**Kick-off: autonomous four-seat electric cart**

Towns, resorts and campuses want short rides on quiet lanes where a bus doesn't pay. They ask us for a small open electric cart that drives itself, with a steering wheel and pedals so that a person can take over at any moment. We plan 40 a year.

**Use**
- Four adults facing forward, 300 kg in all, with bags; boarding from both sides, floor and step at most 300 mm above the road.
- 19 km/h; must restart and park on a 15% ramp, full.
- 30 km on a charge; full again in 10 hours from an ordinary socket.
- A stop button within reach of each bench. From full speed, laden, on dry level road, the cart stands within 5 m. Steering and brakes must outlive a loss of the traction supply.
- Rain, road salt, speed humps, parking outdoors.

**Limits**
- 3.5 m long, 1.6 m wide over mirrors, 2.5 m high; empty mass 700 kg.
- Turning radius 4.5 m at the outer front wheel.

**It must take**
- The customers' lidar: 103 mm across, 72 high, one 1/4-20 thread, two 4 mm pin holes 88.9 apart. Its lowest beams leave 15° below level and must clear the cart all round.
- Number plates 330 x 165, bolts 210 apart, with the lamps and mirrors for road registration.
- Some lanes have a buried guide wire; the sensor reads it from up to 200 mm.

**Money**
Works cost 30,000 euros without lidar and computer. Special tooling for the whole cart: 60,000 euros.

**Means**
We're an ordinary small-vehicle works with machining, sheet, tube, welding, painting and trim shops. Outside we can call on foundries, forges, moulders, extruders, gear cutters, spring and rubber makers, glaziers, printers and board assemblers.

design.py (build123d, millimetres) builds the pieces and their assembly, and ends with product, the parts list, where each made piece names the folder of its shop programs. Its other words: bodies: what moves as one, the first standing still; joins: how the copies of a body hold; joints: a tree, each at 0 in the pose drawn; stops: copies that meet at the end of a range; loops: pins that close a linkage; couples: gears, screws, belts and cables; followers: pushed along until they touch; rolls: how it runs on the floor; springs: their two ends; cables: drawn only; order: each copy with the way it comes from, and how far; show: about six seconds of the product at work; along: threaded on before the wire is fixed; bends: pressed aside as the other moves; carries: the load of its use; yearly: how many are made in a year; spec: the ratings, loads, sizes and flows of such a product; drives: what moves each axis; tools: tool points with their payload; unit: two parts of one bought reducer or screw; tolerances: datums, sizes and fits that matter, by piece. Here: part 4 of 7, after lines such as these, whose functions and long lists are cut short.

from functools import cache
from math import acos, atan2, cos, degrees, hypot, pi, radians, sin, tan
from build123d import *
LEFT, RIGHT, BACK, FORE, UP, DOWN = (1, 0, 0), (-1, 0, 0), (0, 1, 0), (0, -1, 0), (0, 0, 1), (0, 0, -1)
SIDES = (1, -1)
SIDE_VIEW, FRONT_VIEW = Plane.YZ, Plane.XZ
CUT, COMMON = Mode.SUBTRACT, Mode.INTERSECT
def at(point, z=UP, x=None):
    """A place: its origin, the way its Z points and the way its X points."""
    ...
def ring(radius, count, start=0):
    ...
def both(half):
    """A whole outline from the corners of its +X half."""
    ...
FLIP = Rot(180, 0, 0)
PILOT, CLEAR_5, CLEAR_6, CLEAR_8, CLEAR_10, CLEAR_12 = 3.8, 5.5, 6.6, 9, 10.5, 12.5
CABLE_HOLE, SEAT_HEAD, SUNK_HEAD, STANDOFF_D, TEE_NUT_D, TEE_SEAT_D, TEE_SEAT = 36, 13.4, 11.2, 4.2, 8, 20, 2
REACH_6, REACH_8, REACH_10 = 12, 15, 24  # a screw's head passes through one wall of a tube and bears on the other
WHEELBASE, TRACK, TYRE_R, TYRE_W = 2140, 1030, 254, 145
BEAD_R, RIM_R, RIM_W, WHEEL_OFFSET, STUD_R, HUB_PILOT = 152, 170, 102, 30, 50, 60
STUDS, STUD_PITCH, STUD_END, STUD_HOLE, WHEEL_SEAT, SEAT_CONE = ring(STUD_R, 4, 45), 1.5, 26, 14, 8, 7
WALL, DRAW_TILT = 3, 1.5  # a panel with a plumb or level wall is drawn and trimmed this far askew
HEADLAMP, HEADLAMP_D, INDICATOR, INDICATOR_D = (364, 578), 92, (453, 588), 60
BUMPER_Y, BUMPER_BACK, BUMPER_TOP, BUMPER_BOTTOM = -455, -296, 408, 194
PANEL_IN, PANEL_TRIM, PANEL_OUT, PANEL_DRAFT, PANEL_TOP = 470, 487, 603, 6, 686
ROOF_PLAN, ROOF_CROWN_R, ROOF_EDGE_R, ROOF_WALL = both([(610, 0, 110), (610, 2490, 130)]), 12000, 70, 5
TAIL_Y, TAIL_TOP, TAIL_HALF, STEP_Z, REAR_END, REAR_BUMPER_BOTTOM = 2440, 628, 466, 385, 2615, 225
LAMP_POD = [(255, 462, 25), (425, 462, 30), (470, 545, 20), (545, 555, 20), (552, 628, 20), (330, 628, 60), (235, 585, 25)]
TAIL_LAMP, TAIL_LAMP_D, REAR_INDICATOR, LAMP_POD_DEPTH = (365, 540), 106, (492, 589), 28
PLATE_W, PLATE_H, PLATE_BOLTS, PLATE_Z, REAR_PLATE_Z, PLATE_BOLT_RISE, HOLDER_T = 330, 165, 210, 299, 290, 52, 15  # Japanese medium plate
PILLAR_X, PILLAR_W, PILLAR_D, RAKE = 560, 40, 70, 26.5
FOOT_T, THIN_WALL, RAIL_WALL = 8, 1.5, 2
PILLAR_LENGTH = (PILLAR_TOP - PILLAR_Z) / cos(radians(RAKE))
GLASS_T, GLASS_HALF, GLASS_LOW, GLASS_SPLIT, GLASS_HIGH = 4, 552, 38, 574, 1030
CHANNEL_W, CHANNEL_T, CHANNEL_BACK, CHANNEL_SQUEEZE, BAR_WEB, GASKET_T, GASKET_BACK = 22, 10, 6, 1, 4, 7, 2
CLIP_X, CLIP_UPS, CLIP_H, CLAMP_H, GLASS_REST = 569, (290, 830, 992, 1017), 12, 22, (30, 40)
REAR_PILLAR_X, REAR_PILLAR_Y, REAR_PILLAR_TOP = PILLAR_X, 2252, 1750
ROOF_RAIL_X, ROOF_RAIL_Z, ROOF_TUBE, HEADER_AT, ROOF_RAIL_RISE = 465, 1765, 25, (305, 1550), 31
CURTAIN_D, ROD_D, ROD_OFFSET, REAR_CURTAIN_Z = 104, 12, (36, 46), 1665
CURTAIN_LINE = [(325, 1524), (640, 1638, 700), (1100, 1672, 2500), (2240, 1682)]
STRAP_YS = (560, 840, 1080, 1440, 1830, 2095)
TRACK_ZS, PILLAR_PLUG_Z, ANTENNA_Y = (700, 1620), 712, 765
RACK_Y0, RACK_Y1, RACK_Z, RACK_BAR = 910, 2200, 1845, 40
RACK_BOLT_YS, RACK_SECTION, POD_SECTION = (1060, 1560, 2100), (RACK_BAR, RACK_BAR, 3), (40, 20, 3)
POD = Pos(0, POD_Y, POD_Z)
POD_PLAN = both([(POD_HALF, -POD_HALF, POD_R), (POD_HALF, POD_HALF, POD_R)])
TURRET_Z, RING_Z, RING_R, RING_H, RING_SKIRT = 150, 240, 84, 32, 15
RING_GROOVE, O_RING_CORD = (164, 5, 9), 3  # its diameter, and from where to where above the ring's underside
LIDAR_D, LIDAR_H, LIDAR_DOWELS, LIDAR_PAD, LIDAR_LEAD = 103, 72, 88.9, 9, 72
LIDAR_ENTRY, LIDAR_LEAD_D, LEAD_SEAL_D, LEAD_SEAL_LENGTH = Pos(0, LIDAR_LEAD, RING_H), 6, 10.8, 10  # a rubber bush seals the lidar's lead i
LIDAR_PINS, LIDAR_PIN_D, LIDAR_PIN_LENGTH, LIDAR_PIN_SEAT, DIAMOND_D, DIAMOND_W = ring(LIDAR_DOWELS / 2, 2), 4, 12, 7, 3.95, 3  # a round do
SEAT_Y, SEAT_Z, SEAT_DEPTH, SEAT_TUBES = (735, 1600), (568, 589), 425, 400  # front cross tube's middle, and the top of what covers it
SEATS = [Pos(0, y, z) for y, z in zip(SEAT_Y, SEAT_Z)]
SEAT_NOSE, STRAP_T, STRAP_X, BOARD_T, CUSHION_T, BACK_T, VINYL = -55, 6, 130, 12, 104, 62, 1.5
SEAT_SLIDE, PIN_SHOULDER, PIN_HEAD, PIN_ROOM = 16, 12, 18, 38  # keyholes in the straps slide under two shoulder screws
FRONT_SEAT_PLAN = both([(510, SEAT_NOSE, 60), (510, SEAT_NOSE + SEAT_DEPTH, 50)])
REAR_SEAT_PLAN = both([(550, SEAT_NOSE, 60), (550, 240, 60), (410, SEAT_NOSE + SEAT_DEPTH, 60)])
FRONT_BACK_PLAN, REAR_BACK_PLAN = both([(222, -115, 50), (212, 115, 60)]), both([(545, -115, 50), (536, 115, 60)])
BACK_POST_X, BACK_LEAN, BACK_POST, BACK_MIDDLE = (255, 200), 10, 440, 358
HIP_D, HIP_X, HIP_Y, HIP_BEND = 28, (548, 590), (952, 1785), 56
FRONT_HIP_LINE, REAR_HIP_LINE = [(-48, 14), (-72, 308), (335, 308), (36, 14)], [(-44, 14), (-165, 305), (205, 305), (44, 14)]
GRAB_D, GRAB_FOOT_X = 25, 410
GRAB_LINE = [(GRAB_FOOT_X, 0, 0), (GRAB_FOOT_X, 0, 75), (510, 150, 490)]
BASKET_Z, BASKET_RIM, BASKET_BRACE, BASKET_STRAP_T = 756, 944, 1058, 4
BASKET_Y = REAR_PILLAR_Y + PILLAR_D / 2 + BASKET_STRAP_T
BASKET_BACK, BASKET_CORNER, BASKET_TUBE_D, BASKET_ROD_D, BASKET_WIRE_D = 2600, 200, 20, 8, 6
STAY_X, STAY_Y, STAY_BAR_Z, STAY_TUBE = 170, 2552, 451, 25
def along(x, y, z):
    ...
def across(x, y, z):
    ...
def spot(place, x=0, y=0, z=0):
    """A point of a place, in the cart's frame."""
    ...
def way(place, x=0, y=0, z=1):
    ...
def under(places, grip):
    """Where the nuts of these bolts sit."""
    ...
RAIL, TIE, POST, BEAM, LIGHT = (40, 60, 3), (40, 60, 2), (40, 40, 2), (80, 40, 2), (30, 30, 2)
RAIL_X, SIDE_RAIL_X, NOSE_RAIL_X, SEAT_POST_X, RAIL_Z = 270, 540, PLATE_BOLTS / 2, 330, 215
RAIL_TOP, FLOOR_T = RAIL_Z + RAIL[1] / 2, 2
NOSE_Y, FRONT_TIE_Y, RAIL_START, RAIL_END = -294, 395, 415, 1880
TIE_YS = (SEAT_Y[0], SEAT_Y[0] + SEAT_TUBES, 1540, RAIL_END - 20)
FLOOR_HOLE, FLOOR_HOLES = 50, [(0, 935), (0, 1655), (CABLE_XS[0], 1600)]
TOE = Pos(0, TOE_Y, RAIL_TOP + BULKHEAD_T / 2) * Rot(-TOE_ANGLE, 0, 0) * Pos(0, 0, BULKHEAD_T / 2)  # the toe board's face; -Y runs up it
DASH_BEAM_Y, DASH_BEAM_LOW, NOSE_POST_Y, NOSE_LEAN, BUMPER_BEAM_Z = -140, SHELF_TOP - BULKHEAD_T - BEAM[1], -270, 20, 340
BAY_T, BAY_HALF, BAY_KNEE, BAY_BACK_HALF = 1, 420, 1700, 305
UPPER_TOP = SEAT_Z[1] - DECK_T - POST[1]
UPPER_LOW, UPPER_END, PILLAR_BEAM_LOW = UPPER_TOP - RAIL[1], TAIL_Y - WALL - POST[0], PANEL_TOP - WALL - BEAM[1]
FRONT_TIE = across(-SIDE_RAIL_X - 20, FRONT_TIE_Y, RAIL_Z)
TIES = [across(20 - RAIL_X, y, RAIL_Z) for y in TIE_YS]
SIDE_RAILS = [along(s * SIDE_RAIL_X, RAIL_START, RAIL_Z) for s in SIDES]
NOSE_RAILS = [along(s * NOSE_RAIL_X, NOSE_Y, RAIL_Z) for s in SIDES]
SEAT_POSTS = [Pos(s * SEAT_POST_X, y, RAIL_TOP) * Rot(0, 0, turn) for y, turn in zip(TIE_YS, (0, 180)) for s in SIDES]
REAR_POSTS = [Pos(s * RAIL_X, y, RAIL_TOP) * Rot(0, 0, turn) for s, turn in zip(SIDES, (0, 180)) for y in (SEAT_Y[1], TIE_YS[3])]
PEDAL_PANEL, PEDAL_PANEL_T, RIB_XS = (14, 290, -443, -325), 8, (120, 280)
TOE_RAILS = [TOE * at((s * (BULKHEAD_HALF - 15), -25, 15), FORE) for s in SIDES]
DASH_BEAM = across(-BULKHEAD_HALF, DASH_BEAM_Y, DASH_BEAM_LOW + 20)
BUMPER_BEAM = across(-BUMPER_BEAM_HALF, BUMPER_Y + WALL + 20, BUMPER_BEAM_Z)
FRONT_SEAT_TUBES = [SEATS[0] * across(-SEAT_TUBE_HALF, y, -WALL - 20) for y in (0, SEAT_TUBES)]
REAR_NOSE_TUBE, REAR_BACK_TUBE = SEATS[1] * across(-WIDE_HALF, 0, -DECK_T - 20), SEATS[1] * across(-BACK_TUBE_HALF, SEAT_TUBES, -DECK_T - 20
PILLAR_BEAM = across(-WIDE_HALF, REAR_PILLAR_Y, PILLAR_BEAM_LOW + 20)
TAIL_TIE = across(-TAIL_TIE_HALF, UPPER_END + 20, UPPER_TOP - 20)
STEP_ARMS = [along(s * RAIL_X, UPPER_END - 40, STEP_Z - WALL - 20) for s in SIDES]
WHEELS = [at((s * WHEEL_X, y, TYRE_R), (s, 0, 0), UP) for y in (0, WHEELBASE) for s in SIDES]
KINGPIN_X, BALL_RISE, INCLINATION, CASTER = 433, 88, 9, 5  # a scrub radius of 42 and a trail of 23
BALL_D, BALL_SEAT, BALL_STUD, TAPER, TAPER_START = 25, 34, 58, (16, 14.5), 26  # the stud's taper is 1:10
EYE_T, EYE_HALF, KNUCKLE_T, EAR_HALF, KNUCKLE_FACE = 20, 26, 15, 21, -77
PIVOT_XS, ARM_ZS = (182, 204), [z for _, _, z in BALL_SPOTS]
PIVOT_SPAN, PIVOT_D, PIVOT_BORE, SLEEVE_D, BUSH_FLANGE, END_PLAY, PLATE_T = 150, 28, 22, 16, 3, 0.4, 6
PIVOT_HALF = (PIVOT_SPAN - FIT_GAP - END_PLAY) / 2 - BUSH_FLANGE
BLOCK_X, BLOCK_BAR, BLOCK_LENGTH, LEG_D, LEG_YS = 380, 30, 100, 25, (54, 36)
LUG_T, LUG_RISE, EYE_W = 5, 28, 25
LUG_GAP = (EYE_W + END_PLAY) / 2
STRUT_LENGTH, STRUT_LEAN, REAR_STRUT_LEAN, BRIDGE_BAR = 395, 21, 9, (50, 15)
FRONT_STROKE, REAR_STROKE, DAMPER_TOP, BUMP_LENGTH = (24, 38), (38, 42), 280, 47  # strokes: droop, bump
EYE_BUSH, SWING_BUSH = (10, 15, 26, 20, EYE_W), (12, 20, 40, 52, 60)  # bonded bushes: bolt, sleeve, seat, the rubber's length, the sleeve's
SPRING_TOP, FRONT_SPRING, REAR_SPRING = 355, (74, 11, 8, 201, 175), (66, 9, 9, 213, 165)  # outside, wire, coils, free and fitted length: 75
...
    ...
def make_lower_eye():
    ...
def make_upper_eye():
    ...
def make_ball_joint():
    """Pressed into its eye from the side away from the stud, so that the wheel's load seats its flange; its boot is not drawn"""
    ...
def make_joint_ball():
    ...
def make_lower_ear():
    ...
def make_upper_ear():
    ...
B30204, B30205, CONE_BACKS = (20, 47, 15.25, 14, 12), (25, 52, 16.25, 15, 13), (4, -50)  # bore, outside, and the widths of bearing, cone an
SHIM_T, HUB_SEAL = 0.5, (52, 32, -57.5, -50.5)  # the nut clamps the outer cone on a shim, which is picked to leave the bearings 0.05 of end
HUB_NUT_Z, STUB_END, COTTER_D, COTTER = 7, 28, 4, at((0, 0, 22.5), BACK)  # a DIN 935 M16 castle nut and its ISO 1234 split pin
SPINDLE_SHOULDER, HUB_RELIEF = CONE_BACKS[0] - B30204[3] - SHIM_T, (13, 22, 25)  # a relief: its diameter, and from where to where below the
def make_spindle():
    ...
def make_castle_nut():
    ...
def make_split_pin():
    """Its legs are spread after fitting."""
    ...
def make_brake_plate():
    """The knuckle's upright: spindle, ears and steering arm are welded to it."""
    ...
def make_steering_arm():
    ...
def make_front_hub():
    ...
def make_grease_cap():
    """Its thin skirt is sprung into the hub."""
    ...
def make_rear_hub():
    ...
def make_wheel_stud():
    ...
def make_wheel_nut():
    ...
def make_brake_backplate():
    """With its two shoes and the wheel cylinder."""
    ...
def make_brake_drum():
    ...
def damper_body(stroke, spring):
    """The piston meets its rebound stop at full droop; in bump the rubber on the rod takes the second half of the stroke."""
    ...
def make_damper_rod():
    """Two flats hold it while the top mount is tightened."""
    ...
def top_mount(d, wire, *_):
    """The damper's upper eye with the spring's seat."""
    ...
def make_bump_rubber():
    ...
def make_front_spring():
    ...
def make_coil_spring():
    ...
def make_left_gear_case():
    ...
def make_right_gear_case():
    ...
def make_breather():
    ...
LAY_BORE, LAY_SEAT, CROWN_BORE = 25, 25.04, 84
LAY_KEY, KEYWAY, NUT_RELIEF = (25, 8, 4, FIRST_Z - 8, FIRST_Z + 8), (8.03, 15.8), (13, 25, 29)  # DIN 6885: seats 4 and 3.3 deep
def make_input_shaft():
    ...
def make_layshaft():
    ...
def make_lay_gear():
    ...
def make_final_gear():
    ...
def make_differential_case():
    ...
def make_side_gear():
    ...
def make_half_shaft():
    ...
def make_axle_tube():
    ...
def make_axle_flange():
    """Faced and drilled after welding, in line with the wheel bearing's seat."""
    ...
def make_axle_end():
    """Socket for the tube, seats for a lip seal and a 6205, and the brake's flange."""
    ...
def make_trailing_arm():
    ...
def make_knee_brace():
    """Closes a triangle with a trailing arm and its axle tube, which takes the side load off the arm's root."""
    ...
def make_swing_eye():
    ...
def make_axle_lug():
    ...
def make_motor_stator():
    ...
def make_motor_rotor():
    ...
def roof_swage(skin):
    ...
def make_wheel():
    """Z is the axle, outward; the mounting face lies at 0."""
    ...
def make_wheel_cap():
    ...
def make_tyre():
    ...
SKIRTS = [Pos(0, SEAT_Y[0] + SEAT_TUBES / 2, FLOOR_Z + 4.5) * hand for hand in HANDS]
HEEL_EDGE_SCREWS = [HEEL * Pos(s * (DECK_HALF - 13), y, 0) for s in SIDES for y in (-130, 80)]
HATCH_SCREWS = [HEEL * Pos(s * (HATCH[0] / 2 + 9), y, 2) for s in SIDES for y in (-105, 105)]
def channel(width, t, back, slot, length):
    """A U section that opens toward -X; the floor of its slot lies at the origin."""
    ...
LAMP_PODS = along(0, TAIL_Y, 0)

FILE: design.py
@cache
def make_right_lamp_pod():
    screws = [LAMP_PODS.inverse() * screw for screw in LAMP_POD_SCREWS[2:]]
    with BuildPart() as p:
        add(tub(LAMP_POD, [(0, 0), (LAMP_POD_DEPTH, 0)], 6))
        add(tub(LAMP_POD, [(-5, 0), (LAMP_POD_DEPTH, 0)], 6, WALL), mode=CUT)
        rod(12, -LAMP_POD_DEPTH, -1, screws)
        drill(CLEAR_5, screws, LAMP_POD_DEPTH)
        drill(TAIL_LAMP_D - LAMP_RIM, TAIL_LAMPS[1:], 4, LAMP_PODS)
        drill(INDICATOR_D - LAMP_RIM, REAR_INDICATORS[1:], 4, LAMP_PODS)
    return p.part


def make_left_lamp_pod():
    return other_hand(make_right_lamp_pod())

def make_number_plate():
    return plate(centred(PLATE_W, PLATE_H, 10), 1, [(CLEAR_5, PLATE_SCREWS)])


def make_plate_holder():
    return plate(outline(centred(PLATE_W + 10, PLATE_H + 8, 12)) - outline(rect(-120, 120, -60, 20, 10)), HOLDER_T, [(15, FRONT_PLATE_SCREWS + BUMPER_SCREWS)], FRONT_PLATE)


# ---------------------------------------------------------------- Benches

def pad_shape(plan, height, skin):
    return tub(plan, [(-10, 0), (BOARD_T + height, 6)], 32, skin)


def cover(plan, height):
    """Vinyl stretched over the foam and round the board's edge."""
    with BuildPart() as p:
        add(pad_shape(plan, height, 0))
        add(pad_shape(plan, height, VINYL), mode=CUT)
        split(bisect_by=Plane.XY)
    return p.part


def foam(plan, height):
    with BuildPart() as p:
        add(pad_shape(plan, height, VINYL))
        split(bisect_by=Plane.XY.offset(BOARD_T))
    return p.part


def make_tee_nut():
    return round_piece([(3, -9), (TEE_NUT_D / 2, -9), (TEE_NUT_D / 2, 0), (9.5, 0), (9.5, 1.5), (3, 1.5)])


def seat_board(plan, screws, place, pins=()):
    seats = [Pos(*tuple(spot(place.inverse() * screw))[:2], BOARD_T) for screw in screws]
    with BuildPart() as p:
        prism(inset(plan, VINYL + 1.6), 0, BOARD_T)
        drill(TEE_NUT_D, seats, BOARD_T)
        rod(TEE_SEAT_D, -TEE_SEAT, 0, seats, CUT)
        for pin in pins:
            rod(PIN_ROOM, 0, BOARD_T, [pin * Pos(0, SEAT_SLIDE / 2)], CUT)
    return p.part


def make_front_seat_board():
    return seat_board(FRONT_SEAT_PLAN, BOARD_SCREWS[0], BOARDS[0], SEAT_PINS)


def make_rear_seat_board():
    return seat_board(REAR_SEAT_PLAN, BOARD_SCREWS[1], BOARDS[1], SEAT_PINS)


def make_front_back_board():
    return seat_board(FRONT_BACK_PLAN, BACK_SCREWS[:2], BACKS[0])


def make_rear_back_board():
    return seat_board(REAR_BACK_PLAN, BACK_SCREWS[4:], BACKS[2])


def make_front_seat_foam():
    return foam(FRONT_SEAT_PLAN, CUSHION_T)


def make_rear_seat_foam():
    return foam(REAR_SEAT_PLAN, CUSHION_T)


def make_front_back_foam():
    return foam(FRONT_BACK_PLAN, BACK_T)


def make_rear_back_foam():
    return foam(REAR_BACK_PLAN, BACK_T)


def make_front_seat_cover():
    return cover(FRONT_SEAT_PLAN, CUSHION_T)


def make_rear_seat_cover():
    return cover(REAR_SEAT_PLAN, CUSHION_T)


def make_front_back_cover():
    return cover(FRONT_BACK_PLAN, BACK_T)


def make_rear_back_cover():
    return cover(REAR_BACK_PLAN, BACK_T)


def countersink(places, head, d=CLEAR_5):
    drill(d, places, 7)
    for place in places:
        turned([(0, 0), (head / 2, 0), (0, -head / 2)], place, CUT)


def make_seat_strap():
    with BuildPart() as p:
        prism(rect(-20, 20, -20, SEAT_TUBES + 18, 6), 0, STRAP_T)
        with BuildSketch():
            with Locations((0, SEAT_SLIDE)):
                Circle(PIN_HEAD / 2 + 1)
            SlotCenterPoint((0, SEAT_SLIDE / 2), (0, -1), PIN_SHOULDER + 1)
        extrude(amount=STRAP_T, mode=CUT)
        drill(CLEAR_8, [Pos(0, SEAT_TUBES, STRAP_T)], STRAP_T)
        countersink(STRAP_SCREWS, SEAT_HEAD, CLEAR_6)
    return p.part


def make_seat_pin():
    return round_piece(stepped(-14, (8, 0), (PIN_SHOULDER, STRAP_T + 0.5), (PIN_HEAD, STRAP_T + 4.5)))


HIP_FOOT_FOLD = (STRAP_T, 10)
HIP_FOOT_LINE = [(-190, -STRAP_T / 2), (HIP_D / 2 + STRAP_T / 2, -STRAP_T / 2), (HIP_D / 2 + STRAP_T / 2, 76)]


def make_hip_foot():
    with BuildPart() as p:
        prism(folded(HIP_FOOT_LINE, *HIP_FOOT_FOLD), -90, 90, FRONT_VIEW)
        prism(both([(64, -10), (64, 14), (76, 76, 8)]), -200, 30, SIDE_VIEW, COMMON)
        countersink(HIP_SCREWS, SEAT_HEAD, CLEAR_6)
    return p.part


def hip_path(line):
    return SIDE_VIEW * track([(*corner, HIP_BEND) for corner in line])


def make_front_hip_rail():
    return bent_piece(hip_path(FRONT_HIP_LINE), HIP_D, RAIL_WALL)


def make_rear_hip_rail():
    return bent_piece(hip_path(REAR_HIP_LINE), HIP_D, RAIL_WALL)


def grab_path():
    return bent([Vector(corner) for corner in both(GRAB_LINE)], [65] * 6)


def make_grab_rail():
    with BuildPart() as p:
        bent_tube(grab_path(), GRAB_D, RAIL_WALL)
        drill(LEAD_HOLE, [GRAB_OUTLET], GRAB_D / 2)  # for the stop button's lead
    return p.part


def make_foot_plate():
    return plate(centred(90, 40, 6), FOOT_T, [(CLEAR_8, FOOT_BOLTS), (CLEAR_12, [Location()])])


def make_back_post():
    return member(LIGHT, BACK_POST, BACK_POSTS[0], [(CLEAR_6, BACK_SCREWS[:2], 3), (REACH_6, up(BACK_SCREWS[:2], LIGHT[1] - LIGHT[2]), 3)], (BACK_LEAN, 0))


# ---------------------------------------------------------------- Canopy and glazing

PILLAR, FRONT_HEADER, REAR_HEADER, ROOF_SECTION = (PILLAR_W, PILLAR_D, THIN_WALL), (40, 40, THIN_WALL), (PILLAR_D, 30, THIN_WALL), (ROOF_TUBE, ROOF_TUBE, RAIL_WALL)


def make_left_front_pillar():
    return member(PILLAR, PILLAR_LENGTH - PILLAR_START, FRONT_PILLARS[0], [(RIVET_NUT_D, CLAMPS[:1] + CLIPS[:len(CLIP_UPS)], 3)], (RAKE, RAKE))


def make_right_front_pillar():
    return other_hand(make_left_front_pillar())


def make_rear_pillar():
    return member(PILLAR, REAR_PILLAR_TOP - PANEL_TOP - FOOT_T, REAR_PILLARS[0], [(PILOT, BASKET_SCREWS[:2], 10), (SWITCH_HOLE, PILLAR_PLUGS[:1], PILLAR_W)])


def make_pillar_foot():
    return plate(rect(-80, 21, -41, 41, 3), FOOT_T, [(CLEAR_8, PILLAR_BOLTS[:2])], PILLAR_FEET[0])


def make_front_header():
    return member(FRONT_HEADER, 2 * PILLAR_X - PILLAR_W, HEADER * across(PILLAR_W / 2 - PILLAR_X, 0, 0), [(PILOT, INSIDE_MIRROR_SCREWS, 10)])


def make_rear_header():
    return member(REAR_HEADER, 2 * PILLAR_X + PILLAR_W)


def roof_rail_path():
    knee = HEADER_AT[0] + (ROOF_RAIL_Z - HEADER_AT[1]) / tan(radians(ROOF_RAIL_RISE))
    return SIDE_VIEW * track([tuple(spot(HEADER, 0, 20))[1:], (knee, ROOF_RAIL_Z, 600), (REAR_PILLAR_Y - PILLAR_D / 2, ROOF_RAIL_Z)])


def make_roof_rail():
    path, section = roof_rail_path(), centred(ROOF_TUBE, ROOF_TUBE, 3)
    with BuildPart() as p:
        sweep(Plane(path @ 0, LEFT, path % 0) * Face(track(section, True), [track(inset(section, 2), True)]), path)
    return p.part


def make_roof_bow():
    return member(ROOF_SECTION, 2 * ROOF_RAIL_X - ROOF_TUBE)


def make_roof_spacer():
    with BuildPart() as p:
        rod(SLEEVE_D, ROOF_RAIL_Z + ROOF_TUBE / 2 + 2 * PAD_T + ROOF_WALL + ROOF_WASHER_T - RACK_Z, 0)
        tapped(8, [Location()], BROW_THREAD)
    return p.part


def make_brow_post():
    with BuildPart() as p:
        rod(SLEEVE_D, ROOF_TUBE / 2 + ROOF_WALL + PAD_T + ROOF_WASHER_T - BROW_HEIGHT, 0)
        tapped(8, [Location()], BROW_THREAD)
    return p.part


def make_roof_pad():
    return plate(disc(PAD_D), PAD_FREE, [(ROOF_SLEEVE[0], [Location()])])


def make_display_hanger():
    return plate(rect(-65, 65, -65, DISPLAY_BOW[1] + 5 - spot(DISPLAY).Z, 6), HANGER_T, [(4.5, DISPLAY_SCREWS)])


def curtain_rod_path():
    end, height = CURTAIN_LINE[-1]
    over = inset([*CURTAIN_LINE, (end, 0), (CURTAIN_LINE[0][0], 0)], -ROD_OFFSET[1])
    return SIDE_VIEW * track([*[(*tuple(spot(HEADER, 0, y))[1:], 60) for y in (20, 77)], *over[1:3], (end, height + ROD_OFFSET[1])])


def make_curtain_rod():
    return bent_piece(curtain_rod_path(), ROD_D, THIN_WALL)


def make_rear_curtain_rod():
    return sleeve(ROD_D, ROD_D - 2 * THIN_WALL, 0, 2 * PILLAR_X - PILLAR_W)


ROD_X, ROD_REACH = PILLAR_X - PILLAR_W / 2 - ROD_D / 2, hypot(*ROD_OFFSET)
CURTAIN_PATH = SIDE_VIEW * track(CURTAIN_LINE)
STRAP_STATIONS = [(y - CURTAIN_LINE[0][0]) / (CURTAIN_LINE[-1][0] - CURTAIN_LINE[0][0]) for y in STRAP_YS]
CURTAIN_STRAPS = [at(CURTAIN_PATH @ u + Vector(s * (ROD_X + ROD_OFFSET[0]), 0, 0), CURTAIN_PATH % u, RIGHT) * Rot(0, 0, degrees(atan2(ROD_OFFSET[1], s * ROD_OFFSET[0]))) for s in SIDES for u in STRAP_STATIONS] + [
    at((x, REAR_PILLAR_Y, REAR_CURTAIN_Z), LEFT, UP) for x in range(-420, 421, 280)]


CURTAIN_ROLL = CURTAIN_PATH.trim(0.05, 0.983)


def make_side_curtain():
    return bent_piece(CURTAIN_ROLL, CURTAIN_D)


def make_curtain_end():
    """The roll's gathered front hem."""
    return round_piece([(0, 0), (CURTAIN_D / 2 - 4, 0), (26, 48, 14), (0, 48)])


def make_curtain_track():
    return channel(12, 14, 4, 4, TRACK_ZS[1] - TRACK_ZS[0])


def make_curtain_strap():
    with BuildPart() as p:
        prism(belt(CURTAIN_D / 2 + 2, ROD_D / 2 + 2, ROD_REACH) - belt(CURTAIN_D / 2, ROD_D / 2, ROD_REACH), -12.5, 12.5)
    return p.part


def make_lower_glass():
    return plate(rect(-GLASS_HALF, GLASS_HALF, GLASS_LOW, GLASS_SPLIT - BAR_WEB / 2 - GASKET_BACK, 3), GLASS_T)


def make_upper_glass():
    return plate(rect(-GLASS_HALF, GLASS_HALF, GLASS_SPLIT + BAR_WEB / 2 + GASKET_BACK, GLASS_HIGH, 3), GLASS_T)


SIGHT_HALF = GLASS_HALF + CHANNEL_BACK - CHANNEL_W


def make_side_channel():
    return channel(CHANNEL_W, CHANNEL_T, CHANNEL_BACK, GLASS_T, GLASS_HIGH - GLASS_LOW + 2 * CHANNEL_BACK)


def make_cross_channel():
    return channel(CHANNEL_W, CHANNEL_T, CHANNEL_BACK, GLASS_T, 2 * SIGHT_HALF)


def make_windshield_bar():
    """An H section between the two panes."""
    with BuildPart() as p:
        prism(both([(14, -6), (14, -GASKET_T / 2), (BAR_WEB / 2, -GASKET_T / 2), (BAR_WEB / 2, GASKET_T / 2), (14, GASKET_T / 2), (14, 6)]), 0, 2 * SIGHT_HALF)
    return p.part


def make_bar_gasket():
    return channel(12, GASKET_T, GASKET_BACK, GLASS_T, 2 * SIGHT_HALF)


CLIP_HEEL, CLIP_LIP = GLASS_HALF + CHANNEL_BACK + 0.5 - CLIP_X, CHANNEL_T - CHANNEL_SQUEEZE


def make_bar_clamp():
    with BuildPart() as p:
        prism(rect(-84, 10, -20, 20, 12), 0, CLAMP_H)
        fillet(p.faces().sort_by(Axis.Z)[-1].edges(), 5)
        prism(rect(-90, CLIP_HEEL, -30, 30), 0, CLIP_LIP, mode=CUT)
        prism(rect(-90, SIGHT_HALF + 0.5 - CLIP_X, -30, 30), 0, CHANNEL_T + 1, mode=CUT)
        drill(CLEAR_5, [Pos(0, 0, CLAMP_H)], CLAMP_H)
    return p.part


def make_glass_clip():
    """Its heel stands on the pillar, and its lip squeezes the side channel onto the glass."""
    with BuildPart() as p:
        prism([(CLIP_HEEL, 0), (9, 0), (9, CLIP_H), (-30, CLIP_H), (-30, CLIP_LIP), (CLIP_HEEL, CLIP_LIP)], -12, 12)
        drill(CLEAR_5, [at((0, CLIP_H, 0), BACK)], CLIP_H)
    return p.part


def make_glass_rest():
    """Welded to a pillar; the windshield stands on two of them."""
    return plate(centred(*GLASS_REST, 2), PLATE_T)


def make_windshield_tab():
    return channel(14, CHANNEL_T + 4, 2, CHANNEL_T, 80)


# ---------------------------------------------------------------- Basket

def basket_path():
    return track(both([(PILLAR_X, BASKET_Y), (PILLAR_X, BASKET_BACK, BASKET_CORNER)]))


def make_basket_frame():
    return bent_piece(basket_path(), BASKET_TUBE_D, THIN_WALL)


def make_basket_rim():
    return bent_piece(basket_path(), BASKET_ROD_D)


def make_basket_wire():
    return sleeve(BASKET_WIRE_D, 0, 0, BASKET_RIM - BASKET_Z - (BASKET_ROD_D + BASKET_TUBE_D) / 2)


def brace_path(s):
    short = BASKET_CORNER * (1 - cos(pi / 4))
    x, y = s * (PILLAR_X - short), BASKET_BACK - short
    return bent([Vector(s * PILLAR_X, BASKET_Y, BASKET_BRACE), Vector(s * PILLAR_X, BASKET_Y + 25, BASKET_BRACE), Vector(x, y, BASKET_RIM + 34), Vector(x, y, BASKET_RIM + 4)], [16] * 4)


def make_left_basket_brace():
    return bent_piece(brace_path(1), BASKET_ROD_D)


def make_right_basket_brace():
    return bent_piece(brace_path(-1), BASKET_ROD_D)


def make_basket_strap():
    return plate(rect(-15, 15, BASKET_Z - 20, BASKET_BRACE + 16, 5), BASKET_STRAP_T, [(CLEAR_5, BASKET_SCREWS[:2])], BASKET_STRAPS[0])


def make_basket_floor():
    return plate(both([(PILLAR_X + 3, BASKET_Y + 4), (PILLAR_X + 3, BASKET_BACK + 3, BASKET_CORNER + 3)]), FLOOR_T, [(CLEAR_5, STAY_SCREWS)], Pos(0, 0, BASKET_FLOOR))


STAY = (STAY_TUBE, STAY_TUBE, 2)


def make_stay_top():
    return member(STAY, 460, STAY_TOP, [(PILOT, STAY_SCREWS, 10)])


def make_stay_post():
    return member(STAY, BASKET_FLOOR - STAY_BAR_Z - 1.5 * STAY_TUBE)


def make_stay_bar():
    return member(STAY, 670, STAY_BAR, [(PILOT, PLATE_LAMP_SCREWS, 10)])


def make_lamp_bracket():
    """Holds the plate lamp out behind the rear number plate."""
    return plate(both([(22, STAY_Y - 11), (22, spot(PLATE_LAMP).Y + 18, 16)]), WALL, [(CLEAR_5, PLATE_LAMP_SCREWS), (PLATE_LAMP_D - LAMP_RIM, [PLATE_LAMP])], Pos(0, 0, spot(PLATE_LAMP).Z))


def make_stay_leg():
    return member(STAY, STAY_BAR_Z - STAY_TUBE / 2 - STEP_Z - FOOT_T)


def make_stay_foot():
    return make_foot_plate()


# ---------------------------------------------------------------- Roof rack and the pod's inside

def make_rack_rail():
    return member(RACK_SECTION, RACK_Y1 - RACK_Y0, RACK_RAILS[0], [(REACH_8, RACK_BOLTS[:3], 4), (CLEAR_8, RACK_SCREWS[:3], 4), (PILOT, POD_BAR_SCREWS[:2], 10)])


def make_pod_bar():
    return member(POD_SECTION, 2 * ROOF_RAIL_X + 40, POD_BARS[0], [
        (CLEAR_5, POD_BAR_SCREWS, 4), (REACH_6, up(POD_BAR_SCREWS, POD_SECTION[1] - POD_SECTION[2]), 4), (PILOT, POD_SIDE_SCREWS, 10), (PILOT, [POD * bolt for bolt in POD_BOLTS], 15)])


def make_pod_side_bar():
    return member(LIGHT, 660, POD_SIDES[0], [(CLEAR_5, POD_SIDE_SCREWS[:2], 3), (REACH_6, up(POD_SIDE_SCREWS[:2], LIGHT[1] - LIGHT[2]), 3), (PILOT, POD_END_SCREWS[:1], LIGHT[0])])


def tube_spigot(w, h, wall):
    prism(centred(w - 2 * wall + 0.04, h - 2 * wall + 0.04, wall), -14, 0)


def make_rack_cap():
    with BuildPart() as p:
        prism(centred(RACK_BAR, RACK_BAR, 6), 0, 10)
        fillet(p.faces().sort_by(Axis.Z)[-1].edges(), 5.5)
        tube_spigot(*RACK_SECTION)
    return p.part


def make_side_bar_cap():
    with BuildPart() as p:
        prism(centred(*LIGHT[:2], 3), 0, 3)
        turned([(0, 3), (15, 3), (15, 22, 5), (6, 22), (6, 24), (0, 24)])
        tube_spigot(*LIGHT)
    return p.part


ROOF_ANTENNA = at(*roof_swage(0).find_intersection_points(Axis((0, ANTENNA_Y, 0), UP))[0], RIGHT) * Rot(0, 180, 0)


def make_roof_antenna():
    with BuildPart() as p:
        loft([outline(rect(-w, w, y, 30, w - 1), Plane.XY.offset(z)) for w, y, z in ((18, -30, 0), (12, -16, 18), (5, 14, 55))], ruled=True)
    return p.part


def make_pod_plate():
    with BuildPart() as p:
        prism(inset(POD_PLAN, 85), 0, POD_PLATE_T)
        drill(CLEAR_5, POD_BOLTS, 10)
        drill(4, POD_UNIT_SCREWS + BRACKET_SCREWS, 14)
        drill(FLOOR_HOLE, up([POD_OUTLET], POD_PLATE_T), 10)
        countersink([mast * FLIP for mast in MASTS + LID_POSTS], SUNK_HEAD)
    return p.part


def pod_pillar(top):
    with BuildPart() as p:
        rod(MAST_D, 0, top - POD_PLATE_Z)
        tapped(5, [Pos(0, 0, top - POD_PLATE_Z), FLIP], MAST_THREAD)
    return p.part


def make_mast_pillar():
    return pod_pillar(RING_Z - RING_SKIRT)


def make_lid_post():
    return pod_pillar(TURRET_Z - WALL)


RING_PROFILE = stepped(-RING_SKIRT, (2 * RING_R, RING_GROOVE[1] - RING_SKIRT), (RING_GROOVE[0], RING_GROOVE[2] - RING_SKIRT), (2 * RING_R, RING_H), (LIDAR_D + 1, RING_H + LIDAR_PAD))


def make_lidar_ring():
    top = RING_H + LIDAR_PAD
    with BuildPart() as p:
        turned(RING_PROFILE)
        drill(CLEAR_6, [Pos(0, 0, top)], top + RING_SKIRT)  # for the lidar's 1/4-20 screw
        drill(LIDAR_PIN_D, [Pos(0, 0, top) * pin for pin in LIDAR_PINS], 10)
        drill(CLEAR_5, [Pos(0, 0, RING_H) * mast for mast in MASTS], RING_H + RING_SKIRT)
        drill(LEAD_HOLE, [LIDAR_ENTRY], RING_H + RING_SKIRT)
    return p.part


def make_ring_seal():
    with BuildPart() as p:
        Torus((RING_GROOVE[0] + O_RING_CORD) / 2, O_RING_CORD / 2)
    return p.part


def make_lead_seal():
    """Its collar lies on the lidar ring."""
    with BuildPart() as p:
        turned(stepped(-LEAD_SEAL_LENGTH, (LEAD_SEAL_D, 0), (LEAD_HOLE + 4, 1.5)))
        rod(LIDAR_LEAD_D, -LEAD_SEAL_LENGTH, 1.5, mode=CUT)
    return p.part


def make_diamond_pin():
    """Its head bears on two lands, square to the line between the pins, so their distance is free."""
    with BuildPart() as p:
        prism(both([(0, -0.7 * DIAMOND_D), (DIAMOND_W / 2, 0), (0, 0.7 * DIAMOND_D)]), LIDAR_PIN_SEAT, LIDAR_PIN_LENGTH)
        turned(stepped(0, (DIAMOND_D, LIDAR_PIN_LENGTH)), mode=COMMON)
        rod(LIDAR_PIN_D, 0, LIDAR_PIN_SEAT)
    return p.part


def make_lidar_base():
    with BuildPart() as p:
        turned(stepped(0, (LIDAR_D, 18), (20, LIDAR_H - 16), (LIDAR_D, LIDAR_H), c=1))
        rod(6.35, 0, 9, mode=CUT)
        rod(LIDAR_PIN_D + 0.05, 0, 6, LIDAR_PINS, CUT)
    return p.part


def make_lidar_rotor():
    with BuildPart() as p:
        turned(rect(10.05, 45, 18.2, LIDAR_H - 16.2))
        drill(24, [at((s * 15, -45, 37), FORE) for s in SIDES], 14)  # sending and receiving lenses
    return p.part


def make_camera():
    with BuildPart() as p:
        prism(centred(30, 30, 2), 0, 42)
        turned(stepped(42, (26, 50), (32, 76)))
        drill(4, CAMERA_SCREWS[:2], 12, CAMERAS[0])
    return p.part


CAMERA_BRACKET_FOLD = (3, 4)
CAMERA_BRACKET_LINE = [(CAMERA_Y + 42, POD_PLATE_Z + 1.5), (CAMERA_Y + 1.5, POD_PLATE_Z + 1.5), (CAMERA_Y + 1.5, 60)]


def make_camera_bracket():
    with BuildPart() as p:
        prism(folded(CAMERA_BRACKET_LINE, *CAMERA_BRACKET_FOLD), -60, 60, SIDE_VIEW)
        drill(4.5, CAMERA_SCREWS + BRACKET_SCREWS, 4)
    return p.part


# Hole, wall and bores; the floor's grommets are stopped with sealing putty round their cables
GROMMETS = {"Roof": (ROOF_HOLE, ROOF_WALL, 8), "Panel": (ROOF_HOLE, WALL, 16), "Sheet": (CABLE_HOLE, TRAY_T, 28), "Floor": (FLOOR_HOLE, FLOOR_T, 34),
            "Phase": (20, BAY_T, 11), "Twin": (20, BAY_T, 5, 5), "Loom": (28, BAY_T, 8, 6, 4), "Lead": (12, WALL, 4), "Blind": (SWITCH_HOLE, THIN_WALL)}


def bores(count):
    return ring(6 * (count > 1), count)


def grommet(hole, wall, *cables):
    r = hole / 2
    with BuildPart() as p:
        turned([(0, -wall - 2), (r, -wall - 2), (r + 1.5, -wall), (r, -wall), (r, 0), (r + 3, 0), (r + 3, 2), (0, 2)])
        for d, bore in zip(cables, bores(len(cables))):
            rod(d, -wall - 2, 2, [bore], CUT)
    return p.part


# ---------------------------------------------------------------- Places of repeated pieces

def up(places, z):
    """The same places, moved along their own Z."""
    return [place * Pos(0, 0, z) for place in places]


def each(places, pattern):
    return [place * one for place in places for one in pattern]


def lugs(eyes, gap):
    return each(eyes, [Pos(0, 0, gap), Pos(0, 0, -gap - LUG_T)])


B6004, B6204, B6205, B6007 = (20, 42, 12), (20, 47, 14), (25, 52, 15), (35, 62, 14)
BUSHES = up(each(FRONT_PIVOTS, [Location(), FLIP]), PIVOT_HALF) + up([PEDAL, PEDAL * FLIP], PEDAL_HUB / 2)
PIVOT_BOLTS, STRUT_BOLTS, SWING_BOLTS = up(FRONT_PIVOTS, PIVOT_SPAN / 2 + PLATE_T), up(LOW_EYES + TOP_EYES, LUG_GAP + LUG_T), up(SWING_PIVOTS, SWING_GAP + PLATE_T)
PIVOT_NUTS, STRUT_NUTS = under(PIVOT_BOLTS, PIVOT_SPAN + 2 * PLATE_T), under(STRUT_BOLTS, 2 * (LUG_GAP + LUG_T))
PEDAL_BOLT = PEDAL * FLIP * Pos(0, 0, PEDAL_GAP + LUG_T)
LOCK_NUTS = PIVOT_NUTS + STRUT_NUTS + under([PEDAL_BOLT], 2 * (PEDAL_GAP + LUG_T))
BRIDGE_EYES = [at(spot(eye), way(eye), -way(strut)) for eye, strut in zip(TOP_EYES, STRUTS[:2])]
LUGS = lugs(LOW_EYES[:2], LUG_GAP) + lugs([PEDAL * Rot(0, 0, 90)], PEDAL_GAP) + lugs(BRIDGE_EYES, LUG_GAP)
BALL_EYES = [at(spot(ball, z=-EYE_T / 2), way(ball), (-spot(ball).X, 0, 0)) for ball in BALLS]
EARS = [at(spot(ball, z=TAPER_START), way(ball), (spot(ball).X, 0, 0)) for ball in BALLS]
TIE_ENDS = [at(spot(ball), UP, run) for ball, run in zip(TIE_BALLS, TIE_RUNS)]
SEATS_30204, SEATS_30205, SEATS_6205 = under(WHEELS[:2], -CONE_BACKS[0]), up(WHEELS[:2], CONE_BACKS[1]), up(WHEELS[2:], -77)
SEATS_6204 = [axle * Pos(x, 0, CASE_ROOM) for x in (LAY_X, INPUT_X) for axle in AXLES]
SEATS_6007, SEATS_6004 = up(AXLES, CASE_ROOM), [COLUMN * Pos(0, 0, z) for z in (COLUMN_TUBE[0], COLUMN_TUBE[1] - 12)]
WHEEL_STUDS, BACKPLATE_SCREWS = each(WHEELS, STUDS), each(WHEELS, BRAKE_SCREWS)

CROWN_BOLTS, CASE_BOLTS, FLANGE_BOLTS = each(up([GEARBOX], FINAL_Z + 21), CROWN_SCREWS), each(up(AXLES[1:], CASE_FLANGE), CASE_SCREWS), each(up(AXLES, CASE_H + AXLE_FLANGE_T), AXLE_SCREWS)
MOTOR_BOLTS = each([AXLES[1] * Pos(INPUT_X, 0, CASE_H)], MOTOR_SCREWS)
ASSIST_BOLTS, MASTER_BOLTS = each([PINION], ASSIST_SCREWS), each([MASTER], MASTER_SCREWS)
GEAR_SCREWS, SHORT_BOLTS = CROWN_BOLTS + CASE_BOLTS, COLUMN_BOLTS + BATTERY_BOLTS + ASSIST_BOLTS + [EARTH_STUD]
MEDIUM_BOLTS = MASTER_BOLTS + GEAR_BOLTS
BODY_BOLTS = [bolt for bolt, _ in FRAME_BOLTS]
BOSSES = [bolt * Pos(0, 0, -grip) for bolt, grip in FRAME_BOLTS] + each(SEATS, SEAT_PINS)
BOSS_TUBES = (["Dash beam-1"] * 4 + ["Pillar beam-1"] * 4 + ["Step arm-1"] * 2 + ["Step arm-2"] * 2 + ["Front back tube-1"] * 8 + ["Rear back tube-1"] * 4
              + ["Front back tube-1"] * 2 + ["Rear back tube-1"] * 2 + ["Front tie-1"] * 5 + ["Dash beam-1"] * 2 + ["Front nose tube-1"] * 2 + ["Rear nose tube-1"] * 2)
PEDAL_SCREWS, POD_SCREWS = each([ACCELERATOR], ACCELERATOR_SCREWS), each([POD], POD_BOLTS)
SHORT_SCREWS = (BUMPER_SCREWS + PANEL_SCREWS + DASH_SCREWS + DECK_SCREWS + HEEL_SCREWS + SKIRT_SCREWS + SILL_SCREWS + CHEEK_SCREWS + TAIL_SCREWS + TRAY_SCREWS
                + FLOOR_UNIT_SCREWS + TRAY_UNIT_SCREWS + FUSE_BOX_SCREWS + PEDAL_SCREWS + INSIDE_MIRROR_SCREWS + BASKET_SCREWS + STAY_SCREWS + POD_SCREWS
                + POD_BAR_SCREWS + POD_SIDE_SCREWS + HATCH_SCREWS + CLEAT_SCREWS + HEEL_EDGE_SCREWS + POD_END_SCREWS + PLATE_LAMP_SCREWS)
MEDIUM_SCREWS, LONG_SCREWS = FRONT_PLATE_SCREWS, LAMP_POD_SCREWS
ENCODER_BOLTS, DISPLAY_BOLTS = each(up([MOTOR], PARK_END + 3), ENCODER_SCREWS), each([DISPLAY], DISPLAY_SCREWS)
CAMERA_BOLTS, POD_UNIT_BOLTS = each([POD], CAMERA_SCREWS), each([POD], POD_UNIT_SCREWS + BRACKET_SCREWS)
SMALL_SCREWS = ENCODER_BOLTS + DISPLAY_BOLTS + CAMERA_BOLTS
UNDER_PADS = up(RACK_BOLTS, -RACK_BAR - 2 * PAD_T - ROOF_WALL) + up(BROW_SCREWS, -2 * PAD_T - ROOF_WALL)
OVER_PADS, ROOF_SEATS = up(UNDER_PADS, 2 * PAD_T + ROOF_WALL - PAD_FREE), up(UNDER_PADS, -ROOF_WASHER_T)
SMALL_LAMPS = INDICATORS + REAR_INDICATORS + [REVERSING_LAMP]
SMALL_LAMP_NUTS = under(SMALL_LAMPS, WALL) + under(SIDE_MARKERS, CHEEK_T + PANE_T)
SWITCH_NUTS = under([*DASH_SWITCHES, TOUCH_SCREEN], WALL) + under(STOP_BUTTONS, PLATE_T) + [ISOLATOR]
PANES = [across(x, 0, 0) for x in (PANE_X, -PANE_X - PANE_T)]
PANE_MIDDLE = PANE_X + PANE_T / 2
RIVET_NUTS = under(SENSOR_SCREWS, 3) + under(FUSE_LID_SCREWS, WALL) + under(CLAMPS + CLIPS, 0)
BLIND_GROMMETS = [*PILLAR_PLUGS, *under(PILLAR_PLUGS, PILLAR_W), SKIRTS[1] * SKIRTS[0].inverse() * ISOLATOR]

if __name__ == "__main__":
    def copies(make, places, *sizes):
        piece = make(*sizes)
        return [place * piece for place in places]

    assembly = Compound(children=[
        FRONT_TIE * make_front_tie(),  # Front tie-1
        *copies(make_main_rail, [along(s * RAIL_X, RAIL_START, RAIL_Z) for s in SIDES]),  # Main rail
        *copies(make_side_rail, SIDE_RAILS),  # Side rail
        *copies(make_cross_tie, TIES),  # Cross tie
        *copies(make_spine_rail, [along(s * NOSE_RAIL_X, RAIL_START, RAIL_Z) for s in SIDES]),  # Spine rail
        *copies(make_floor_bearer, [along(s * NOSE_RAIL_X, TIE_YS[1] + 20, RAIL_TOP - LIGHT[1] / 2) for s in SIDES]),  # Floor bearer
        *copies(make_outrigger, [at((s * (RAIL_X + 20), y, RAIL_Z), (s, 0, 0)) for s in SIDES for y in TIE_YS[:3]]),  # Outrigger
        *copies(make_nose_rail, NOSE_RAILS),  # Nose rail
        *copies(make_nose_post, [Pos(s * NOSE_RAIL_X, NOSE_POST_Y, RAIL_TOP) * Rot(-NOSE_LEAN, 0, 0) for s in SIDES]),  # Nose post
        *copies(make_bumper_iron, [along(s * NOSE_RAIL_X, BUMPER_Y + WALL + 40, BUMPER_BEAM_Z) for s in SIDES]),  # Bumper iron
        BUMPER_BEAM * make_bumper_beam(),  # Bumper beam-1
        DASH_BEAM * make_dash_beam(),  # Dash beam-1
        *copies(make_toe_rail, TOE_RAILS),  # Toe rail
        *copies(make_seat_post, SEAT_POSTS),  # Seat post
        FRONT_SEAT_TUBES[0] * make_front_nose_tube(),  # Front nose tube-1
        FRONT_SEAT_TUBES[1] * make_front_back_tube(),  # Front back tube-1
        *copies(make_rear_post, REAR_POSTS),  # Rear post
        *copies(make_tray_tab, [screw * Pos(0, 0, -TRAY_WASHER[3] - TRAY_T - TAB_T / 2) * Rot(0, 180 * (spot(screw).X < 0), 0) * Pos(0, 0, -TAB_T / 2) for screw in TRAY_SCREWS]),  # Tray tab
        *copies(make_upper_rail, [along(s * RAIL_X, SEAT_Y[1] - 20, UPPER_TOP - 30) for s in SIDES]),  # Upper rail
        REAR_NOSE_TUBE * make_rear_nose_tube(),  # Rear nose tube-1
        REAR_BACK_TUBE * make_rear_back_tube(),  # Rear back tube-1
        *copies(make_beam_riser, [Pos(s * RAIL_X, REAR_PILLAR_Y, UPPER_TOP) * Rot(0, 0, 90) for s in SIDES]),  # Beam riser
        PILLAR_BEAM * make_pillar_beam(),  # Pillar beam-1
        TAIL_TIE * make_tail_tie(),  # Tail tie-1
        *copies(make_drop_post, [Pos(s * RAIL_X, UPPER_END - 20, STEP_Z - WALL) for s in SIDES]),  # Drop post
        *copies(make_step_arm, STEP_ARMS),  # Step arm
        Pos(0, 0, RAIL_TOP) * make_floor(),  # Floor-1
        make_bay_wall(),  # Bay wall-1
        make_bulkhead(),  # Bulkhead-1
        TOE * Pos(0, 0, -PEDAL_PANEL_T) * make_pedal_panel(),  # Pedal panel-1
        *copies(make_bulkhead_rib, [across(x - PLATE_T / 2, 0, 0) for x in RIB_XS]),  # Bulkhead rib
        SLOT_GROMMET * make_slot_grommet(),  # Slot grommet-1
        *copies(make_frame_boss, BOSSES),  # Frame boss
        *copies(make_cable_liner, [place for y in (FRONT_TIE_Y, *TIE_YS) for place in cable_holes(y)[1]]),  # Cable liner
        SEATS[0] * GRAB_FEET[0] * make_lead_liner(),  # Lead liner-1
        GRAB_RAIL * GRAB_OUTLET * make_outlet_liner(),  # Outlet liner-1
        *copies(make_suspension_plate, [at((0, y, 0), FORE) for y in (-PIVOT_SPAN / 2, PIVOT_SPAN / 2 + PLATE_T)]),  # Suspension plate
        *copies(make_strut_bridge, each(STRUTS[:2], [at((-PIVOT_SPAN / 2, 0, STRUT_LENGTH + LUG_RISE + BRIDGE_BAR[1] / 2), LEFT)])),  # Strut bridge
        *copies(make_swing_lug, [across(s * SWING_X + x, SWING_Y, SWING_Z) for s in SIDES for x in (SWING_GAP, -SWING_GAP - PLATE_T)]),  # Swing lug
        *copies(make_lug, LUGS),  # Lug
        *copies(make_strut_saddle, [Pos(s * SWING_X, REAR_PILLAR_Y, PILLAR_BEAM_LOW - PLATE_T) for s in SIDES]),  # Strut saddle
        *copies(make_strut_lug, lugs([across(*spot(eye)) for eye in TOP_EYES[2:]], LUG_GAP)),  # Strut lug
        *copies(make_cowl_bracket, COWL_BRACKETS),  # Cowl bracket
        *copies(make_cowl_former, [across(s * NOSE_RAIL_X - 1.5, 0, 0) for s in SIDES]),  # Cowl former
        BRAKE_MOTOR * Pos(0, 0, -LUG_T) * make_actuator_bracket(),  # Actuator bracket-1

        *copies(make_pivot_tube, FRONT_PIVOTS),  # Pivot tube
        *copies(make_pivot_bush, BUSHES),  # Pivot bush
        *copies(make_pivot_sleeve, FRONT_PIVOTS),  # Pivot sleeve
        *copies(hex_bolt, PIVOT_BOLTS, 10, 180),  # Pivot bolt
        *copies(hex_bolt, STRUT_BOLTS, 10, 50),  # Strut bolt
        *copies(nut, LOCK_NUTS, 10, 8.4, 16, 3),  # Lock nut
        *copies(make_lower_leg, LEGS[0]),  # Lower leg
        *copies(make_upper_leg, LEGS[1]),  # Upper leg
        *copies(make_wishbone_block, [at((s * BLOCK_X, 0, z), FORE) for s in SIDES for z in ARM_ZS]),  # Wishbone block
        *copies(make_lower_eye, BALL_EYES[::2]),  # Lower eye
        *copies(make_upper_eye, BALL_EYES[1::2]),  # Upper eye
        *copies(make_ball_joint, BALLS),  # Ball joint
        *copies(make_joint_ball, BALLS),  # Joint ball
        *copies(nut, up(EARS, KNUCKLE_T), 12, 10.8, 18, 3.6),  # Joint nut
        *copies(make_lower_ear, EARS[::2]),  # Lower ear
        *copies(make_upper_ear, EARS[1::2]),  # Upper ear
        *copies(make_spindle, WHEELS[:2]),  # Spindle
        *copies(make_brake_plate, up(WHEELS[:2], KNUCKLE_FACE)),  # Brake plate
        *copies(make_steering_arm, [Pos(s * KINGPIN_X, 0, spot(STEER_RACK).Z - STEER_ARM_DROP - KNUCKLE_T / 2) * Rot(0, 90 - 90 * s, 0) * Pos(0, 0, -KNUCKLE_T / 2) for s in SIDES]),  # Steering arm
        *copies(make_front_hub, WHEELS[:2]),  # Front hub
        *copies(make_rear_hub, WHEELS[2:]),  # Rear hub
        *copies(taper_cone, SEATS_30205, *B30205),  # Inner ring 30205
        *copies(taper_cup, SEATS_30205, *B30205),  # Outer ring 30205
        *copies(taper_cone, SEATS_30204, *B30204),  # Inner ring 30204
        *copies(taper_cup, SEATS_30204, *B30204),  # Outer ring 30204
        *copies(sleeve, up(WHEELS[:2], SPINDLE_SHOULDER), 28, 20.1, 0, SHIM_T),  # Bearing shim
        *copies(sleeve, WHEELS[:2], *HUB_SEAL),  # Hub seal
        *copies(make_grease_cap, WHEELS[:2]),  # Grease cap
        *copies(inner_ring, SEATS_6205, *B6205),  # Inner ring 6205
        *copies(outer_ring, SEATS_6205, *B6205),  # Outer ring 6205
        *copies(inner_ring, SEATS_6204, *B6204),  # Inner ring 6204
        *copies(outer_ring, SEATS_6204, *B6204),  # Outer ring 6204
        *copies(make_castle_nut, up(WHEELS, HUB_NUT_Z)),  # Hub nut
        *copies(make_split_pin, each(WHEELS, [COTTER])),  # Split pin
        *copies(sleeve, up(WHEELS[:2], CONE_BACKS[0]), 30, 17, 0, 3),  # Spindle washer
        *copies(sleeve, up(WHEELS[2:], 1), 30, 17, 0, 6),  # Hub washer
        *copies(make_brake_backplate, WHEELS),  # Brake backplate
        *copies(cap_screw, BACKPLATE_SCREWS, 8, 12),  # Backplate screw
        *copies(make_brake_drum, WHEELS),  # Brake drum
        *copies(make_wheel_stud, WHEEL_STUDS),  # Wheel stud
        *copies(make_wheel, WHEELS),  # Wheel
        *copies(make_wheel_cap, WHEELS),  # Wheel cap
        *copies(make_tyre, up(WHEELS, -WHEEL_OFFSET)),  # Tyre
        *copies(make_wheel_nut, up(WHEEL_STUDS, WHEEL_SEAT)),  # Wheel nut
        *copies(damper_body, STRUTS[:2], FRONT_STROKE, FRONT_SPRING),  # Front damper
        *copies(damper_body, STRUTS[2:], REAR_STROKE, REAR_SPRING),  # Rear damper
        *copies(make_damper_rod, STRUTS[:2]),  # Front damper rod
        *copies(make_damper_rod, STRUTS[2:]),  # Rear damper rod
        *copies(top_mount, STRUTS[:2], *FRONT_SPRING),  # Front top mount
        *copies(top_mount, STRUTS[2:], *REAR_SPRING),  # Rear top mount
        *copies(make_front_spring, up(STRUTS[:2], SPRING_TOP - FRONT_SPRING[4])),  # Front spring
        *copies(make_coil_spring, up(STRUTS[2:], SPRING_TOP - REAR_SPRING[4])),  # Coil spring
        *copies(make_bump_rubber, up(STRUTS[:2], ROD_SHOULDER)),  # Front bump rubber
        *copies(make_bump_rubber, up(STRUTS[2:], ROD_SHOULDER)),  # Rear bump rubber
        *copies(bush_rubber, LOW_EYES + TOP_EYES, *EYE_BUSH),  # Eye bush
        *copies(bush_sleeve, LOW_EYES + TOP_EYES, *EYE_BUSH),  # Eye sleeve

        AXLES[0] * make_left_gear_case(),  # Left gear case-1
        AXLES[1] * make_right_gear_case(),  # Right gear case-1
        *copies(sleeve, each(up([GEARBOX], -10), CASE_DOWELS), 6, 0, 0, 20),  # Case dowel
        *copies(hex_bolt, each(AXLES[1:], OIL_PLUGS), 12, 16),  # Oil plug
        AXLES[1] * BREATHER * make_breather(),  # Breather-1
        *copies(cap_screw, GEAR_SCREWS, 8, 25),  # Gear screw
        MOTOR * make_input_shaft(),  # Input shaft-1
        LAYSHAFT * make_layshaft(),  # Layshaft-1
        LAYSHAFT * Pos(0, 0, FIRST_Z) * make_lay_gear(),  # Lay gear-1
        LAYSHAFT * Pos(LAY_BORE / 2 - LAY_KEY[2], 0, FIRST_Z) * parallel_key(8, 7, 16),  # Gear key-1
        GEARBOX * Pos(0, 0, FINAL_Z) * make_final_gear(),  # Final gear-1
        GEARBOX * make_differential_case(),  # Differential case-1
        *copies(make_side_gear, HALF_SHAFTS),  # Side gear
        *copies(inner_ring, SEATS_6007, *B6007),  # Inner ring 6007
        *copies(outer_ring, SEATS_6007, *B6007),  # Outer ring 6007
        MOTOR * Pos(0, 0, 64.5) * sleeve(35, 20, 0, 5),  # Input seal-1
        *copies(sleeve, up(WHEELS[2:], -87), 42, 30, 0, 7),  # Axle seal
        *copies(make_half_shaft, HALF_SHAFTS),  # Half shaft
        *copies(make_axle_tube, AXLES),  # Axle tube
        *copies(make_axle_flange, up(AXLES, CASE_H)),  # Axle flange
        *copies(cap_screw, FLANGE_BOLTS, 10, 30),  # Flange screw
        *copies(sleeve, each(up(AXLES, CASE_H - 11), AXLE_DOWELS), AXLE_DOWEL_D, 0, 0, 20),  # Axle dowel
        *copies(make_axle_end, WHEELS[2:]),  # Axle end
        *copies(make_trailing_arm, up([at(spot(pivot), SWING_RUN) for pivot in SWING_PIVOTS], SWING_NOTCH)),  # Trailing arm
        *copies(make_knee_brace, KNEES),  # Knee brace
        *copies(make_swing_eye, SWING_PIVOTS),  # Swing eye
        *copies(bush_rubber, SWING_PIVOTS, *SWING_BUSH),  # Swing bush
        *copies(bush_sleeve, SWING_PIVOTS, *SWING_BUSH),  # Swing sleeve
        *copies(hex_bolt, SWING_BOLTS, 12, 90),  # Swing bolt
        *copies(nut, under(SWING_BOLTS, 2 * (SWING_GAP + PLATE_T)), 12, 10.8, 18, 3.6),  # Swing nut
        *copies(make_axle_lug, lugs([at((s * SWING_X, WHEELBASE, TYRE_R), LEFT, AXLE_LUG_RUN) for s in SIDES], LUG_GAP)),  # Axle lug
        MOTOR * make_motor_stator(),  # Motor stator-1
        MOTOR * make_motor_rotor(),  # Motor rotor-1
        *copies(cap_screw, MOTOR_BOLTS, 8, 160),  # Motor screw
